**Kick-off: six-foot folding rule for joiners**

Joiners and shopfitters who buy our shorter rules want one that measures a full six feet in one piece, yet rides in the tool tray with the chisels. We will make a folding rule, 72 in (1,828.8 mm) long when open. Plan for 5,000 a year.

**Targets**

- Folded, it fits a tray pocket 360 mm long, 45 mm wide and 16 mm deep, with nothing standing out.
- It weighs no more than 220 g.
- Open length over the ends is right within 1.5 mm.
- Every joint opens to within 0.2 degrees of straight, since users will draw along the edge.
- It reads in eighths of an inch over its whole length, and in sixteenths over the first foot.
- Held by the middle, flat or on edge, it keeps whatever angle the user has set at any joint. Joiners fold it to check corners and reach into openings with one hand.
- A push of 2.5 N, a foot from any one joint, is enough to move that joint.
- It survives 10,000 openings and closings. Some slackening is acceptable if a joiner can take it up at the bench.
- The ends are butted against work all day, and this must not wear the zero away.
- It lives in unheated workshops and on sites, summer and winter, and must not bind when the air is damp.

**Who makes it**

Our own shop does fine woodwork and small metalwork. Assembly is by hand at the bench. The smallest reamers we have are of the 2 mm size, so don't plan on reamed holes below that.

**Design reasoning**

**Getting six feet into the pocket**

Five legs would each be 1,828.8 / 5 = 366 mm, longer than the 360 mm pocket before any hinge is added. Six legs of 304.8 mm leave 55 mm for the joints, and each joint falls on a whole foot.

The simplest fold is one stack, six deep. In 16 mm, with 0.2 mm between faces, each leg could be only 2.5 mm thick. Even at the full 45 mm width, such a leg has about 40% of the flatwise stiffness of one 20.2 x 4.48 mm. So I stack the legs three deep and two wide. Each half of the rule folds as a Z on two face hinges, which I call knuckles, and the halves lie side by side. They must then spread in their own plane, on a round centre joint whose pivot runs through the thickness.

Folded, the rule is 40.8 mm wide and 3 x 4.48 + 2 x 0.2 = 13.84 mm deep. A knuckle barrel projects 2.25 mm at one end and the centre disc 12.25 mm at the other, so it is 319.3 mm long. The price is an order of opening: two barrels lie above the disc and block the centre joint until the knuckles are open.

**What the legs are made of**

Six solid legs are about 165 cm³. In aluminium that is 447 g, and at half the thickness still over 220 g without joints. Wood it is. Boxwood is harder and would keep its edges better, but it grows slowly and is hard to get as 30,000 straight slats a year. I take hard maple, quarter-sawn with the grain along the leg, and accept that its edges will dent sooner.

The 0.2 mm between folded faces has to take shellac, planing error and swelling, which I put at 0.15 mm together. The halves have 0.4 mm between their inner edges.

**Knuckles that hold an angle**

With the rule held flat by the middle, a knuckle carries at most two legs: about 48 g centred 0.3 m out, or 0.14 N m. The 2.5 N push sets the ceiling at 0.76 N m, less any weight that it has to lift. I set the knuckles to slip between 0.3 and 0.5 N m. A catch would hold only chosen angles, so this must be friction.

Surface hinges would need screws in less than 4.48 mm of wood. Instead, flat plates stand on edge in saw slots, and cross pins run through wood and plates. At each knuckle, an end or centre leg has three plates and a middle leg has two, interleaved on a 1.96 mm pivot with washers filling the 20.2 mm width. Four faces rub. At a friction of 0.15 and a mean radius of 1.7 mm, 0.4 N m needs about 400 N of squeeze.

The squeeze comes from the pivot's tail. A solid tail would need as much load to spread as would swell the shank in its holes. Bored 1.4 mm, the tail has 1.48 mm² of metal against the shank's 3.02, so it flares at about half that load. When wear slackens the joint, a tap on the tail tightens it.

The middle plate of three takes half the torque, 0.25 N m at worst, reversing at each opening. In 0.76 mm brass, sharp roots would leave a 2.96 mm neck between eye and tail, and 6 x 250 / (0.76 x 2.96²) gives 225 MPa before any concentration. A 0.8 mm radius at both roots widens the neck to 3.5 mm and brings that down to about 160 MPa. The middle leg's two plates each take half the torque too. They are 0.91 mm thick, in nickel silver, which runs on brass without galling.

**Length and straightness**

Each knuckle axis lies in the plane of the leg ends, so opening neither adds nor loses length, and the legs stop when their ends butt. The slots are 0.5 mm deeper than the plates, so that wood meets wood first.

If pin holes were drilled piece by piece, every error would bend the rule. So wood and plates are drilled and reamed together, with the legs clamped straight, the ends butting and the pivot's play drawn out. That means one hole size in both materials. I have drawn 2 mm pins in 1.98 mm holes, which is below our smallest reamers: before release the holes must become 2 mm and the pins 2.02 mm. This leaves 1.24 mm of wood on each side, or 0.94 mm under a scale line.

**The centre joint**

With the rule on edge, one half hangs from this joint: about 90 g centred 0.37 m out, or 0.33 N m. I set it between 0.36 and 0.42. A setting of up to 0.6 would leave more for wear, but lifting that half could then take (0.6 + 0.33) / 0.305 = 3.05 N, over the 2.5 N push.

Two outer brass discs, in one piece with wings let into one leg, pinch a thicker disc whose tail is riveted into the other. Flat discs riveted tight would lose their grip after very little wear. I relieve the middle disc 0.3 mm deep over 15 mm on both faces, so that the outer discs bear on its rim and the pivot springs their centres in. With about 130 N and a friction of 0.2, 2 x 0.2 x 130 x 7.5 mm = 0.39 N m. The discs spring 0.104 mm together, so at the lowest setting the joint can wear 0.104 x 0.03 / 0.39 = 0.008 mm before it falls to 0.33.

The three thicknesses, 0.91 + 2.66 + 0.91 mm, set the legs at 4.48 mm. The wings' end shoulders meet when the joint is straight, and their inner edges when it is shut. I expect the shoulders to vary by about 0.085 mm, which over levers of 12.6 to 20.4 mm is 0.24 to 0.39 degrees. Filing can mend a joint that stops short of straight, but not one that opens past it. So the end shoulders of the wings with the discs are blanked 0.1 mm long, more than they vary, and every joint is filed back to straight. A 1.5 mm pin between the centre legs keeps the shut halves level.

**Ends and lines**

A 0.61 mm brass channel caps each end and is itself the zero face. The wood is shorter by that thickness. Lines are 60 degree vees, 0.3 mm deep, cut from the outer edge and longer at each quarter, half and inch. They run on over the caps, which would otherwise leave 7 mm bare at each end. One pattern of cap serves both ends; the last is turned over, which puts its two sixteenths on the covered face.

Without numbers the user would have to count inches. So 1 to 71 are engraved on the side with the sixteenths, each just before its line, in straight strokes 0.2 mm deep. They are 2.8 mm high, to fit between the knuckle plates, and stand nearer the edge on the wings, to miss the rivets.

**Making it**

- Legs: ends, rebates and hollows routed, slots cut with stock slitting saws right through the thickness, lines and numbers cut before assembly.
- Knuckle plates, 100,000 a year: blanked from strip in one outline and two thicknesses, eyes reamed, then tumbled. Tumbling breaks the tail's edges so they find the slot.
- Wings: blanked, drilled and countersunk, then lined, and the upper ones numbered. The middle disc is blanked, then reamed and relieved on the mill.
- Washers: parted from free-cutting brass rod.
- Pivots: cold headed in soft steel. Rivets are brass wire.
- Cross pins: cut from wire, then ground, because drawn wire varies by more than the press fit.
- End caps: stamped and folded, then lined.

No finished parts are bought.

**Order of assembly**

Each knuckle is threaded on its pivot, waxed and flared to torque. The centre joint is built next: outer discs and middle disc on one leg, rivets, pivot, closing pin, then the other leg with its wings. Its shoulders are filed until the two legs lie straight. The end legs get their caps. Then, one half at a time, the middle leg goes on with its knuckle, is clamped, reamed and pinned, and the end leg follows in the same way. Pins are dressed flush and the wood is shellacked.

**Check against the brief**

- Pocket: met, 319.3 x 40.8 x 13.84 mm in 360 x 45 x 16 mm.
- Mass: met, about 180 g against 220 g.
- Length: 6 x 304.8 = 1,828.8 mm as drawn; the 1.5 mm is to be tested on made rules.
- Straight within 0.2 degrees: to be tested at the knuckles. Met at the centre joint by filing: 0.2 degrees over the shortest lever, 12.6 mm, is 0.044 mm at the shoulder, and shows as 1.1 mm at the end of a leg.
- Divisions: met, with sixteenths to 12 in, eighths from there to the end, and lines on the caps. Only one side is numbered.
- Holding an angle: met at the knuckles, with at least 0.3 N m against 0.14. The centre joint has at least 0.36 against 0.33. As maple varies in weight and damp adds to it, that is to be tested with heavy, damp halves. Each joint's torque is checked.
- Push: met at the knuckles, at most 1.6 N, or 2.1 N when lifting two legs. Met at the centre joint too with the rule lying flat, at most 1.4 N. Not shown there when lifting one half on edge: (0.42 + 0.33) / 0.305 = 2.46 N is too near the limit for a weight that I have only estimated. A half that needs more than 2.5 x 0.305 - 0.42 = 0.34 N m would miss the push, so this is to be tested with the same heavy halves; if they miss it, the legs must be lighter or the joint's setting held closer. The price is a small margin for wear: a joiner may have to tap the pivot tighter after 0.008 mm.
- 10,000 cycles: to be tested. At 0.5 N m I estimate the peak at the eye's root close to the brass's yield, so the first knuckles must be cycled.
- Zero face: brass takes the wear; its life is to be tested.
- Damp: 0.15 mm used of 0.2 mm, and a wing sitting 0.1 mm proud would take more than the rest; to be tested. The gap can stay, though: the wings lie 304.8 - 43 = 262 mm or more from the knuckle that folds onto them, so the 0.15 + 0.1 - 0.2 = 0.05 mm too much only props the middle leg's free end up by 0.05 x 304.8 / 262 = 0.06 mm, and binds nothing. The seam between the halves closes only if the maple gains about 0.4 / (20.2 x 0.0016) = 12 points of moisture, which the damp test must cover too. The knuckle and centre pivots are plain steel and could rust tight: they need plating, or proof that the wax protects them.

Two smaller weaknesses remain. The wings are not dressed down with the wood and may sit 0.1 mm off flush. Paired knuckles must also line up closely if both halves are to be unfolded together. Both points stay open: the wings' recesses need a depth tolerance, and the reaming clamp must line up each pair.

design.py (build123d, millimetres) builds the pieces and their assembly, and ends with product, the parts list, where each made piece names the folder of its shop programs. Its other words: bodies: what moves as one, the first standing still; joins: how the copies of a body hold; joints: a tree, each at 0 in the pose drawn; stops: copies that meet at the end of a range; order: each copy with the way it comes from, and how far; show: about six seconds of the product at work; yearly: how many are made in a year; spec: the ratings, loads, sizes and flows of such a product.

FILE: design.py
"""Six-foot, six-fold joiner's rule, folded shut: three layers of two legs each."""
from math import gcd, radians, tan

from build123d import *


INCH = 25.4
NEAR, FAR = -1, 1  # the two halves of the rule, by the way their divided edge faces
WOOD = "maple"
SHELLAC = f"#e3a04c {WOOD}"  # amber

# Legs
LEG_L, LEG_W, LEG_T = 12 * INCH, 20.2, 4.48  # as thick as the centre joint's three stock sheets
SEAM = 0.4  # between the inner edges of the two halves; the wood swells into it
FOLD_GAP = 0.2  # between folded faces; takes the shellac, the planing tolerance and the swelling
EDGE_BREAK = 0.2
LAYER_PITCH = LEG_T + FOLD_GAP
LEG_Y = (LEG_W + SEAM) / 2
HALF_W = LEG_W + SEAM / 2

# Scale, measured in from the divided edge
# The lines are cut before assembly, so they skip the edges of the knuckle plates
SIXTEENTH = INCH / 16
TICK_L = {1: 4, 2: 5, 4: 7, 8: 9.5, 16: 17.5}  # by the sixteenths in the division
GAUGE_LINES = (TICK_L[2], TICK_L[4], 16.6, TICK_L[16])
FINE_INCHES = 12  # sixteenths over the whole outer face of the first leg; eighths on the covered faces
TICK_DEPTH, GAUGE_DEPTH, VEE_ANGLE = 0.3, 0.15, 60

# Numbers, on the side of the open rule that has the sixteenths
NUMBER_X = 5  # from a number's middle to its inch line; clears the knuckles' hollows
NUMBER_Y, WING_NUMBER_Y = 12.3, 9.5  # in from the divided edge: between the knuckle plates, and clear of the wing rivets
DIGIT_W, DIGIT_H, DIGIT_PITCH = 1.3, 2.5, 2.3  # between the middles of the strokes
STROKE_W, NUMBER_DEPTH = 0.3, 0.2
# The straight strokes of a digit, by their place across and up, and the digits that have them
STROKES = {(0, 1): "02356789", (0, 0): "2345689", (0, -1): "0235689",
           (-1, 0.5): "045689", (1, 0.5): "01234789", (-1, -0.5): "0268", (1, -0.5): "013456789"}

# Knuckles
BARREL_D, HOLLOW_D = 4.5, 5.2
EYE_OFFSET = LAYER_PITCH / 2  # from a leg's middle plane to the pivot
PLATE_T, PLATE_L, PLATE_CORNER = 0.76, 17, 0.3  # the middle plate of three bears half of the joint's friction
NECK_R = 0.8  # both roots of a plate's eye, which the friction bends to and fro
PLATE_SETBACK = 0.2  # from the leg's end, so that the root clears the other leg when the ends butt
PLATE_LEAD = 0.15  # the edges of a plate's tail are broken in the tumbler, and lead it into its slot
THICK_PLATE_T = 0.91  # a middle leg's two plates are as strong as the other leg's three
SPACER_L, WASHER_CHAMFER = 3.55, 0.15
PLATE_PITCH = SPACER_L + PLATE_T + THICK_PLATE_T
THICK_PLATE_Y = SPACER_L + (PLATE_T + THICK_PLATE_T) / 2
THREE_PLATES = (-PLATE_PITCH, 0, PLATE_PITCH)  # in the end legs; in the centre legs too
TWO_PLATES = (-THICK_PLATE_Y, THICK_PLATE_Y)  # in the middle legs
SLOT_W = {THREE_PLATES: 0.85, TWO_PLATES: 1}  # stock saws; the play takes up the scatter of the barrel's stack
SLOT_L = 17.5  # past the plates, so that the leg ends butt before a plate bottoms
END_WASHER_L = (LEG_W - PLATE_T) / 2 - PLATE_PITCH
PIVOT_HOLE, PIVOT_PLAY, PIVOT_HEAD = 2, 0.04, 3  # reamed in the plates
# A pivot's tail is hollow: it flares at half the load that would swell the shank, and a tap takes up wear
PIVOT_BORE, PIVOT_MOUTH, BORE_DEPTH = 1.4, 2.3, 1.8
PIVOT_SLIP = (0.3, 0.5)  # N m; the tail is flared until the waxed joint slips between these
PIVOT_SQUEEZE = 0.02  # the draw that this leaves in the barrel, about 400 N
# Wood and plates are drilled and reamed together for the cross pins, with the two legs clamped straight and their ends butting
PIN_D, PIN_CHAMFER, PIN_X = 2, 0.3, (6.5, 13.5)  # ground to size within 0.005; places from the pivot
PIN_HOLE = 1.98  # H7: a light press fit in the plates, and no more than the wood springs back from

# Tips
TIP_L = 7
TIP_T, TIP_BEND_R = 0.61, 0.5
TENON_CHAMFER = 0.35
TIP_RIVETS = [(4, -3.2), (4, 3.2)]
TIP_RIVET_D, TIP_RIVET_HEAD = 1.4, 2.1  # as set, swollen to fill its holes

# Centre joint, measured from its pivot
DISC_D, WING_T = 24.5, 0.91
DISC_GAP = 0.35  # round the discs
TONGUE_T = LEG_T - 2 * WING_T  # also the mid-plate
WING_L, ARCH_R, HORN_R = 43, 12.7, 1.7  # arch pattern
SHOULDER_SPARE = 0.1  # on the head plates' end shoulders as blanked; filed off until the joint is straight, as drawn
TAIL_L, TAIL_W, TAIL_R, TAIL_GAP = 19, 18, 13, 0.3
TAIL_RIVETS = [(-15.8, 3.2), (-4.8, 15)]
TONGUE_RIVETS = [(-22.8, 7), (-27.3, 3.5), (-20.6, 16.7), (-39.7, 16.7)]
WING_RIVETS = TAIL_RIVETS + TONGUE_RIVETS
WING_RIVET_D, WING_RIVET_HEAD = 2, 3  # as set, swollen to fill its holes
CENTRE_HOLE, CENTRE_HEAD = 3, 4.2
CENTRE_BORE, CENTRE_MOUTH = 2.2, 3.3  # hollow tail
# The mid-plate is relieved on both faces: the outer discs bear on its rim, and the pivot springs their middles in
RELIEF_D, RELIEF_DEPTH = 15, 0.3
CENTRE_SLIP = (0.36, 0.42)  # N m, set like the knuckles; one half of the rule, held on edge, needs 0.33
CENTRE_SQUEEZE = 0.104  # the spring of both discs together, about 130 N; they are drawn flat

# Closing pin, in the inner edges of the centre legs: it keeps the shut halves level
CLOSING_X, CLOSING_L, CLOSING_SEAT = INCH, 7.5, 5
CLOSING_D, CLOSING_SEAT_D = 1.5, 1.4  # driven tight into wood alone
CLOSING_HOLE, CLOSING_DEPTH = 1.7, 3

BASE = (Align.CENTER, Align.CENTER, Align.MIN)


def divisions(length, fine_inches=0):
    """Place and length of each tick: sixteenths over fine_inches, then eighths."""
    return [(n * SIXTEENTH, TICK_L[gcd(n, 16)]) for n in range(1, round(length / SIXTEENTH))
            if n % 2 == 0 or n < 16 * fine_inches]


def sided(points, side, origin=(0, 0)):
    return [(origin[0] + x, origin[1] + side * y) for x, y in points]


def centre_of(side):
    """The centre pivot, seen from a centre leg."""
    return LEG_L, -side * LEG_Y


def vee(depth, length):
    """A scribed line along +x in the face z = 0."""
    half = depth * tan(radians(VEE_ANGLE / 2))
    with BuildPart() as line:
        with BuildSketch(Plane.YZ):
            Polygon((0, -depth), (half, 0), (-half, 0), align=None)
        extrude(amount=length)
    return line.part


def tick(x, length, side, edge, z):
    """A tick that runs in from the divided edge, in the upper (z > 0) or lower face."""
    return Plane((x, side * edge, z), x_dir=(0, -side, 0), z_dir=(0, 0, z)) * vee(TICK_DEPTH, length)


def number(n, x, side, y, z):
    """An engraved number, its foot toward the divided edge, in the upper (z > 0) or lower face."""
    with BuildPart() as engraved:
        with BuildSketch(Plane((0, 0, -NUMBER_DEPTH))):
            for k, digit in enumerate(str(n)):
                middle = (k - (len(str(n)) - 1) / 2) * DIGIT_PITCH
                for (across, up), digits in STROKES.items():
                    if digit in digits:
                        with Locations((middle + across * DIGIT_W / 2, up * DIGIT_H / 2)):
                            Rectangle(STROKE_W if across else DIGIT_W + STROKE_W,
                                      DIGIT_H / 2 + STROKE_W if across else STROKE_W)
        extrude(amount=NUMBER_DEPTH)
    return Plane((x, side * y, z), x_dir=(-side * z, 0, 0), z_dir=(0, 0, z)) * engraved.part


def slat(side, face, inches, fine_inches=0):
    """A leg from x = 0, centred in width and thickness, divided on both faces and numbered on the upper (1) or lower (-1)."""
    with BuildPart() as leg:
        with BuildSketch(Plane.YZ) as section:
            Rectangle(LEG_W, LEG_T)
            chamfer(section.vertices(), EDGE_BREAK)
        extrude(amount=LEG_L)
        add([number(n, -side * face * (n * INCH - NUMBER_X) % LEG_L, side, LEG_W / 2 - NUMBER_Y, face * LEG_T / 2)
             for n in inches], mode=Mode.SUBTRACT)
        for z, fine in ((LEG_T / 2, fine_inches), (-LEG_T / 2, 0)):
            with Locations([Plane((0, side * (LEG_W / 2 - y), z), x_dir=(1, 0, 0), z_dir=(0, 0, z)) for y in GAUGE_LINES]):
                add(vee(GAUGE_DEPTH, LEG_L), mode=Mode.SUBTRACT)
            add([tick(x, length, side, LEG_W / 2, z) for x, length in divisions(LEG_L, fine)], mode=Mode.SUBTRACT)
    return leg.part


def knuckle_seat(x, up, slots):
    """What a knuckle takes out of the leg's end at x: hollow in the face up, slots and pin holes."""
    inward = 1 if x == 0 else -1
    with BuildPart() as seat:
        with Locations((x, 0, up * EYE_OFFSET)):
            Cylinder(HOLLOW_D / 2, LEG_W, rotation=(90, 0, 0))
        with Locations([(x + inward * SLOT_L / 2, y, 0) for y in slots]):
            Box(SLOT_L, SLOT_W[slots], LEG_T)
        with Locations([(x + inward * pin, 0, 0) for pin in PIN_X]):
            Cylinder(PIN_HOLE / 2, LEG_W, rotation=(90, 0, 0))
    return seat.part


def wing_outline(side):
    with BuildSketch() as wing:
        with Locations((-WING_L / 2, side * HALF_W / 2)):
            Rectangle(WING_L, HALF_W)
        with Locations((-WING_L, 0)):
            Circle(ARCH_R, mode=Mode.SUBTRACT)
        fillet(wing.vertices().sort_by_distance((-WING_L, side * ARCH_R))[0], HORN_R)
    return wing.sketch


def tail_outline(gap=0):
    with BuildSketch() as tail:
        Rectangle(TAIL_L + gap, TAIL_W + gap, align=(Align.MAX, Align.MIN))
        fillet(tail.vertices().sort_by_distance((-TAIL_L, TAIL_W))[0], TAIL_R + gap)
    return tail.sketch


def end_leg(side, inches, fine_inches=0):
    with BuildPart() as leg:
        add(slat(side, 1, inches, fine_inches))
        add(knuckle_seat(LEG_L, -1, THREE_PLATES), mode=Mode.SUBTRACT)
        with BuildSketch(Plane.XZ):  # rebates for the tip, round a tenon
            Rectangle(TIP_L, LEG_T, align=(Align.MIN, Align.CENTER))
            with BuildSketch(mode=Mode.SUBTRACT) as tenon:
                with Locations((TIP_T, 0)):
                    Rectangle(TIP_L, LEG_T - 2 * TIP_T, align=(Align.MIN, Align.CENTER))
                chamfer(tenon.vertices().group_by(Axis.X)[0], TENON_CHAMFER)
        extrude(amount=LEG_W / 2, both=True, mode=Mode.SUBTRACT)
        with Locations(TIP_RIVETS):
            Hole(TIP_RIVET_D / 2)
    return leg.part


def middle_leg(side, inches):
    with BuildPart() as leg:
        add(slat(side, -1, inches))
        add(knuckle_seat(0, -1, TWO_PLATES), mode=Mode.SUBTRACT)
        add(knuckle_seat(LEG_L, 1, TWO_PLATES), mode=Mode.SUBTRACT)
    return leg.part


def centre_leg(side, inches, clearance, rivets, pin_hole, pin_depth):
    """A leg with a tongue between two wings, cut away by the clearance outline and drilled for the closing pin."""
    pivot = centre_of(side)
    with BuildPart() as leg:
        add(slat(side, 1, inches))
        add(knuckle_seat(0, 1, THREE_PLATES), mode=Mode.SUBTRACT)
        with BuildSketch(*[Plane((*pivot, z)) for z in (TONGUE_T / 2, -LEG_T / 2)]):
            add(wing_outline(side))
        extrude(amount=WING_T, dir=(0, 0, 1), mode=Mode.SUBTRACT)
        with BuildSketch(Plane((*pivot, 0))):
            add(clearance)
        extrude(amount=LEG_T / 2, both=True, mode=Mode.SUBTRACT)
        with Locations(sided(rivets, side, pivot)):
            Hole(WING_RIVET_D / 2)
        with Locations(Plane((CLOSING_X, -side * LEG_W / 2, 0), z_dir=(0, -side, 0))):
            Hole(pin_hole / 2, pin_depth)
    return leg.part


def make_first_leg():
    return end_leg(NEAR, range(1, 13), FINE_INCHES)


def make_last_leg():
    return end_leg(FAR, range(61, 72))


def make_near_middle_leg():
    return middle_leg(NEAR, range(13, 25))


def make_far_middle_leg():
    return middle_leg(FAR, range(49, 61))


def make_near_centre_leg():
    return centre_leg(NEAR, range(25, 35), Circle(DISC_D / 2 + DISC_GAP), WING_RIVETS, CLOSING_SEAT_D, CLOSING_SEAT)


def make_far_centre_leg():
    return centre_leg(FAR, range(38, 49), tail_outline(TAIL_GAP), TONGUE_RIVETS, CLOSING_HOLE, CLOSING_DEPTH)


def wing_plate(side, head, inches=()):
    """A plate of the centre joint, outer face up: a head carries a disc, a hollow clears it."""
    with BuildPart() as plate:
        with BuildSketch():
            add(wing_outline(side))
            if head:
                Circle(DISC_D / 2)
            else:
                Circle(DISC_D / 2 + DISC_GAP, mode=Mode.SUBTRACT)
        extrude(amount=WING_T)
        with Locations([(x, y, WING_T) for x, y in sided(WING_RIVETS, side)]):
            CounterSinkHole(WING_RIVET_D / 2, WING_RIVET_HEAD / 2, counter_sink_angle=90)
        if head:
            with Locations((0, 0, WING_T)):
                CounterSinkHole(CENTRE_HOLE / 2, CENTRE_HEAD / 2, counter_sink_angle=90)
        add([tick(-x, length, side, HALF_W, WING_T) for x, length in divisions(WING_L)]
            + [number(n, -side * ((n - 36) * INCH - NUMBER_X), side, HALF_W - WING_NUMBER_Y, WING_T) for n in inches],
            mode=Mode.SUBTRACT)
    return plate.part


def make_upper_head_plate():
    return wing_plate(NEAR, head=True, inches=(35, 36))


def make_lower_head_plate():
    return wing_plate(-NEAR, head=True)


def make_upper_hollow_plate():
    return wing_plate(FAR, head=False, inches=(37,))


def make_lower_hollow_plate():
    return wing_plate(-FAR, head=False)


def make_mid_plate():
    with BuildPart() as plate:
        with BuildSketch():
            Circle(DISC_D / 2)
            add(tail_outline())
        extrude(amount=TONGUE_T)
        with Locations((0, 0, 0), (0, 0, TONGUE_T - RELIEF_DEPTH)):
            Cylinder(RELIEF_D / 2, RELIEF_DEPTH, align=BASE, mode=Mode.SUBTRACT)
        Hole(CENTRE_HOLE / 2)
        with Locations(TAIL_RIVETS):
            Hole(WING_RIVET_D / 2)
    return plate.part


def make_tip():
    with BuildPart() as tip:
        with BuildSketch(Plane.XZ) as channel:
            Rectangle(TIP_L, LEG_T, align=(Align.MIN, Align.CENTER))
            fillet(channel.vertices().group_by(Axis.X)[0], TIP_BEND_R + TIP_T)
            with Locations((TIP_T, 0)):
                RectangleRounded(TIP_L, LEG_T - 2 * TIP_T, TIP_BEND_R, align=(Align.MIN, Align.CENTER), mode=Mode.SUBTRACT)
        extrude(amount=LEG_W / 2, both=True)
        with Locations([Plane((x, y, z), z_dir=(0, 0, z)) for x, y in TIP_RIVETS for z in (LEG_T / 2, -LEG_T / 2)]):
            CounterSinkHole(TIP_RIVET_D / 2, TIP_RIVET_HEAD / 2, TIP_T, counter_sink_angle=90)
        # Sixteenths on the upper face, eighths on the lower; the last leg's tip is turned over
        add([tick(x, length, NEAR, LEG_W / 2, z) for z, fine in ((LEG_T / 2, 1), (-LEG_T / 2, 0))
             for x, length in divisions(TIP_L + SIXTEENTH, fine)], mode=Mode.SUBTRACT)
    return tip.part


def knuckle_plate(thickness):
    with BuildPart() as plate:
        with BuildSketch() as blank:
            with Locations((-PLATE_L, EYE_OFFSET)):
                RectangleRounded(PLATE_L - PLATE_SETBACK, LEG_T, PLATE_CORNER, align=(Align.MIN, Align.CENTER))
            Circle(BARREL_D / 2)
            fillet(blank.vertices().filter_by(lambda v: v.X < 0).sort_by_distance((0, 0))[:2], NECK_R)
        extrude(amount=thickness / 2, both=True)
        with BuildSketch(Plane.XZ):
            with Locations([(-PLATE_L, face * thickness / 2) for face in (1, -1)]):
                RegularPolygon(PLATE_LEAD, 4)
        extrude(amount=LAYER_PITCH, both=True, mode=Mode.SUBTRACT)
        Hole(PIVOT_HOLE / 2)
        with Locations([(-x, EYE_OFFSET) for x in PIN_X]):
            Hole(PIN_HOLE / 2)
    return plate.part


def make_knuckle_plate():
    return knuckle_plate(PLATE_T)


def make_thick_knuckle_plate():
    return knuckle_plate(THICK_PLATE_T)


def washer(length):
    with BuildPart() as ring:
        Cylinder(BARREL_D / 2, length, align=BASE)
        chamfer(ring.edges().filter_by(GeomType.CIRCLE), WASHER_CHAMFER)
        Hole(PIVOT_HOLE / 2)
    return ring.part


def make_spacer_washer():
    return washer(SPACER_L)


def make_end_washer():
    with BuildPart() as ring:
        add(washer(END_WASHER_L))
        with Locations((0, 0, END_WASHER_L)):
            CounterSinkHole(PIVOT_HOLE / 2, PIVOT_HEAD / 2, counter_sink_angle=90)
    return ring.part


def flush_rivet(d, head, length):
    """As set: a 90 degree head at each end."""
    sink = (head - d) / 2
    with BuildPart() as rivet:
        with BuildSketch(Plane.XZ):
            Polygon((0, -length / 2), (head / 2, -length / 2), (d / 2, sink - length / 2),
                    (d / 2, length / 2 - sink), (head / 2, length / 2), (0, length / 2), align=None)
        revolve(axis=Axis.Z)
    return rivet.part


def hollow_rivet(d, head, length, bore, mouth):
    """As set: the hollow tail is flared into its countersink."""
    with BuildPart() as rivet:
        add(flush_rivet(d, head, length))
        with Locations(Plane((0, 0, -length / 2), z_dir=(0, 0, -1))):
            CounterSinkHole(bore / 2, mouth / 2, BORE_DEPTH, counter_sink_angle=90)
    return rivet.part


def make_knuckle_pivot():
    return hollow_rivet(PIVOT_HOLE - PIVOT_PLAY, PIVOT_HEAD, LEG_W - PIVOT_SQUEEZE, PIVOT_BORE, PIVOT_MOUTH)


def make_centre_pivot():
    return hollow_rivet(CENTRE_HOLE - PIVOT_PLAY, CENTRE_HEAD, LEG_T - CENTRE_SQUEEZE, CENTRE_BORE, CENTRE_MOUTH)


def make_tip_rivet():
    return flush_rivet(TIP_RIVET_D, TIP_RIVET_HEAD, LEG_T)


def make_wing_rivet():
    return flush_rivet(WING_RIVET_D, WING_RIVET_HEAD, LEG_T)


def wire_pin(d, length):
    with BuildPart() as pin:
        Cylinder(d / 2, length)
        chamfer(pin.edges().filter_by(GeomType.CIRCLE), PIN_CHAMFER)
    return pin.part


def make_cross_pin():
    return wire_pin(PIN_D, LEG_W)


def make_closing_pin():
    return wire_pin(CLOSING_D, CLOSING_L)


def layer(side, n):
    """The place of a leg in layer n, counted from the floor."""
    return Location((0, side * LEG_Y, LEG_T / 2 + n * LAYER_PITCH))


# A knuckle's frame: x out of the leg ends, y toward the leg with three plates, z along the pivot.
# In turn: the knuckles at 24, 12, 48 and 60 in.
KNUCKLES = [Plane((x, side * LEG_Y, n * LAYER_PITCH - FOLD_GAP / 2), x_dir=(out, 0, 0), z_dir=(0, -1, 0))
            for side in (NEAR, FAR) for x, n, out in ((0, 1, -1), (LEG_L, 2, 1))]
OVER = Rotation(180, 0, 0)

if __name__ == "__main__":
    plate, thick_plate = make_knuckle_plate(), make_thick_knuckle_plate()
    spacer, end_washer, pivot, pin = make_spacer_washer(), make_end_washer(), make_knuckle_pivot(), make_cross_pin()
    tip, tip_rivet, wing_rivet = make_tip(), make_tip_rivet(), make_wing_rivet()
    frames = [knuckle.location for knuckle in KNUCKLES]
    assembly = Compound(children=[
        layer(NEAR, 0) * make_near_centre_leg(),  # Near centre leg-1
        layer(FAR, 0) * make_far_centre_leg(),  # Far centre leg-1
        layer(NEAR, 1) * make_near_middle_leg(),  # Near middle leg-1
        layer(FAR, 1) * make_far_middle_leg(),  # Far middle leg-1
        layer(NEAR, 2) * make_first_leg(),  # First leg-1
        layer(FAR, 2) * make_last_leg(),  # Last leg-1
        Location((LEG_L, 0, LEG_T - WING_T)) * make_upper_head_plate(),  # Upper head plate-1
        Location((LEG_L, 0, WING_T)) * OVER * make_lower_head_plate(),  # Lower head plate-1
        Location((LEG_L, 0, LEG_T - WING_T)) * make_upper_hollow_plate(),  # Upper hollow plate-1
        Location((LEG_L, 0, WING_T)) * OVER * make_lower_hollow_plate(),  # Lower hollow plate-1
        Location((LEG_L, 0, WING_T)) * make_mid_plate(),  # Mid plate-1
        Location((LEG_L, 0, LEG_T / 2)) * make_centre_pivot(),  # Centre pivot-1
        *[layer(side, 2) * turn * tip for side, turn in ((NEAR, Pos()), (FAR, OVER))],  # Tip
        *[Pos(LEG_L + x, side * y, LEG_T / 2) * wing_rivet for side in (NEAR, FAR) for x, y in WING_RIVETS],  # Wing rivet
        *[layer(side, 2) * Pos(x, y) * tip_rivet for side in (NEAR, FAR) for x, y in TIP_RIVETS],  # Tip rivet
        *[frame * Pos(Z=z) * plate for frame in frames for z in THREE_PLATES],  # Knuckle plate
        *[frame * Pos(Z=z) * OVER * thick_plate for frame in frames for z in TWO_PLATES],  # Thick knuckle plate
        *[frame * turn * Pos(Z=PLATE_T / 2) * spacer for frame in frames for turn in (OVER, Pos())],  # Spacer washer
        *[frame * turn * Pos(Z=LEG_W / 2 - END_WASHER_L) * end_washer for frame in frames for turn in (OVER, Pos())],  # End washer
        *[frame * (OVER if frame.position.Y > 0 else Pos()) * pivot for frame in frames],  # Knuckle pivot
        *[frame * Pos(-x, y) * pin for frame in frames for y in (EYE_OFFSET, -EYE_OFFSET) for x in PIN_X],  # Cross pin
        layer(NEAR, 0) * Location((CLOSING_X, (LEG_W + CLOSING_L) / 2 - CLOSING_SEAT, 0), (90, 0, 0)) * make_closing_pin(),  # Closing pin-1
    ])


def copies(name, each, k):
    """The k-th set of so many copies of a piece."""
    return [f"{name}-{each * k + n + 1}" for n in range(each)]


def put(names, way, travel=25):
    return {"put": names, "from": way, "travel": travel}


UP, DOWN, LEFT, RIGHT, FRONT, BACK = [0, 0, 1], [0, 0, -1], [-1, 0, 0], [1, 0, 0], [0, -1, 0], [0, 1, 0]
HEADS, HOLLOWS = ["Upper head plate-1", "Lower head plate-1"], ["Upper hollow plate-1", "Lower hollow plate-1"]
HEAD_RIVETS, HOLLOW_RIVETS = [copies("Wing rivet", len(WING_RIVETS), half) for half in (0, 1)]
RIVETS_OF_TIP = [copies("Tip rivet", len(TIP_RIVETS), half) for half in (0, 1)]
FOLDS = ("fold 24", "fold 12", "fold 48", "fold 60")
# For each knuckle: the leg with three plates, and the leg with two.
HINGED = [("Near centre leg", "Near middle leg"), ("First leg", "Near middle leg"),
          ("Far centre leg", "Far middle leg"), ("Last leg", "Far middle leg")]

bodies = {
    "Near centre leg": ["Near centre leg-1", *HEADS, "Centre pivot-1", *HEAD_RIVETS, "Closing pin-1"],
    "Far centre leg": ["Far centre leg-1", *HOLLOWS, "Mid plate-1", *HOLLOW_RIVETS],
    "Near middle leg": ["Near middle leg-1"],
    "Far middle leg": ["Far middle leg-1"],
    "First leg": ["First leg-1", "Tip-1", *RIVETS_OF_TIP[0]],
    "Last leg": ["Last leg-1", "Tip-2", *RIVETS_OF_TIP[1]],
}
joins = [[rivet, plate, "stake"] for rivets, plates in (
    (["Centre pivot-1", *HEAD_RIVETS], HEADS), (HOLLOW_RIVETS, HOLLOWS),
    (RIVETS_OF_TIP[0], ["Tip-1"]), (RIVETS_OF_TIP[1], ["Tip-2"])) for rivet in rivets for plate in plates]
joins.append(["Closing pin-1", "Near centre leg-1", "press"])
# The barrels above the disc block the centre joint until the middle legs are swung away.
joints = [{"name": "centre", "type": "hinge", "on": "Near centre leg", "moves": "Far centre leg",
           "at": [LEG_L, 0, LEG_T / 2], "axis": DOWN, "range": [0, 180], "after": {"fold 24": 180, "fold 48": 180},
           "holds_by": [HEADS[0], "Mid plate-1"], "lifted": True}]
stops = [{"joint": "centre", "at": angle, "between": [HEADS[0], HOLLOWS[0]]} for angle in (0, 180)]
order = [
    {"put": [HEADS[1]]}, put(["Near centre leg-1"], UP), put(["Mid plate-1"], UP), put([HEADS[0]], UP),
    put(HEAD_RIVETS, UP), put(["Centre pivot-1"], UP), put(["Closing pin-1"], BACK),
    put(["Far centre leg-1"], BACK), put([HOLLOWS[0]], UP), put([HOLLOWS[1]], DOWN), put(HOLLOW_RIVETS, UP),
]

for k, (fold, (outer, middle), frame) in enumerate(zip(FOLDS, HINGED, KNUCKLES)):
    plates, thick, pins = copies("Knuckle plate", 3, k), copies("Thick knuckle plate", 2, k), copies("Cross pin", 4, k)
    ends, spacers, pivots = copies("End washer", 2, k), copies("Spacer washer", 2, k), copies("Knuckle pivot", 1, k)
    half, at_tip_leg = divmod(k, 2)
    edge, seam = ((FRONT, BACK), (BACK, FRONT))[half]
    # The spacers are only pinched between the plates of both legs and may turn with either
    bodies[outer] += plates + ends + spacers + pivots + pins[:2]
    bodies[middle] += thick + pins[2:]
    joins += [[pivots[0], end, "stake"] for end in ends]
    joins += [[pin, copy, "press"] for pin in pins[:2] for copy in (f"{outer}-1", *plates)]
    joins += [[pin, copy, "press"] for pin in pins[2:] for copy in (f"{middle}-1", *thick)]
    # The riveted pivot pinches both faces of both thick plates; one of the four pairs is named
    joint = {"name": fold, "type": "hinge", "at": list(frame.origin), "range": [0, 180], "holds_by": [plates[0], thick[0]]}
    stops += [{"joint": fold, "at": angle, "between": [f"{outer}-1", f"{middle}-1"]} for angle in (0, 180)]
    barrel = [ends[1], plates[2], thick[1], spacers[1], plates[1], spacers[0], thick[0], plates[0], ends[0]]
    order.append({"group": fold, "steps": [{"put": pivots}, *[put([copy], seam) for copy in (barrel[::-1] if half else barrel)]]})
    if at_tip_leg:
        joints.append({**joint, "on": middle, "moves": outer, "axis": BACK})
        order += [{"group": outer, "steps": [{"put": [f"{outer}-1"]}, put([f"Tip-{half + 1}"], LEFT),
                                             put(RIVETS_OF_TIP[half], UP)]},
                  put([f"@{fold}"], RIGHT), put([f"@{outer}"], LEFT)]
    else:
        joints.append({**joint, "on": outer, "moves": middle, "axis": FRONT, "lifted": True})
        order += [put([f"@{fold}"], LEFT), put([f"{middle}-1"], RIGHT)]
    order.append(put(pins, edge))  # once both legs are on, clamped straight, drilled and reamed through


def made(names, material, finish):
    return {name: {"folder": name.lower().replace(" ", "_"), "material": material, "finish": finish} for name in names}


def riveted(names, material, finish):
    return {name: {**piece, "set": True} for name, piece in made(names, material, finish).items()}


product = {
    "name": "Six-foot six-fold joiner's rule",
    "yearly": 5000,
    "pieces": {
        **made(bodies, WOOD, SHELLAC),
        **made(["Upper head plate", "Lower head plate", "Upper hollow plate", "Lower hollow plate",
                "Mid plate", "Tip", "Knuckle plate", "Cross pin", "Closing pin"], "brass C260", "brass"),
        **made(["Thick knuckle plate"], "nickel silver", "#b5a983 nickel silver"),  # runs on brass without galling
        **made(["Spacer washer", "End washer"], "brass C360", "brass"),
        **riveted(["Knuckle pivot", "Centre pivot"], "cold-heading steel C10C", "steel"),
        **riveted(["Tip rivet", "Wing rivet"], "brass C260", "brass"),
    },
    "bodies": bodies,
    "joins": joins,
    "joints": joints,
    "stops": stops,
    "order": order,
    "show": [
        {"move": {"fold 12": 180, "fold 60": 180}, "seconds": 1.2},
        {"move": {"fold 24": 180, "fold 48": 180}, "seconds": 1.2},
        {"move": {"centre": 180}, "seconds": 1.5},
        {"move": {"centre": 0}, "seconds": 1},
        {"move": {"fold 24": 0, "fold 48": 0}, "seconds": 0.8},
        {"move": {"fold 12": 0, "fold 60": 0}, "seconds": 0.8},
    ],
    "spec": {"size": [LEG_L + (DISC_D + BARREL_D) / 2, 2 * HALF_W, 3 * LEG_T + 2 * FOLD_GAP], "grams": 180},
}
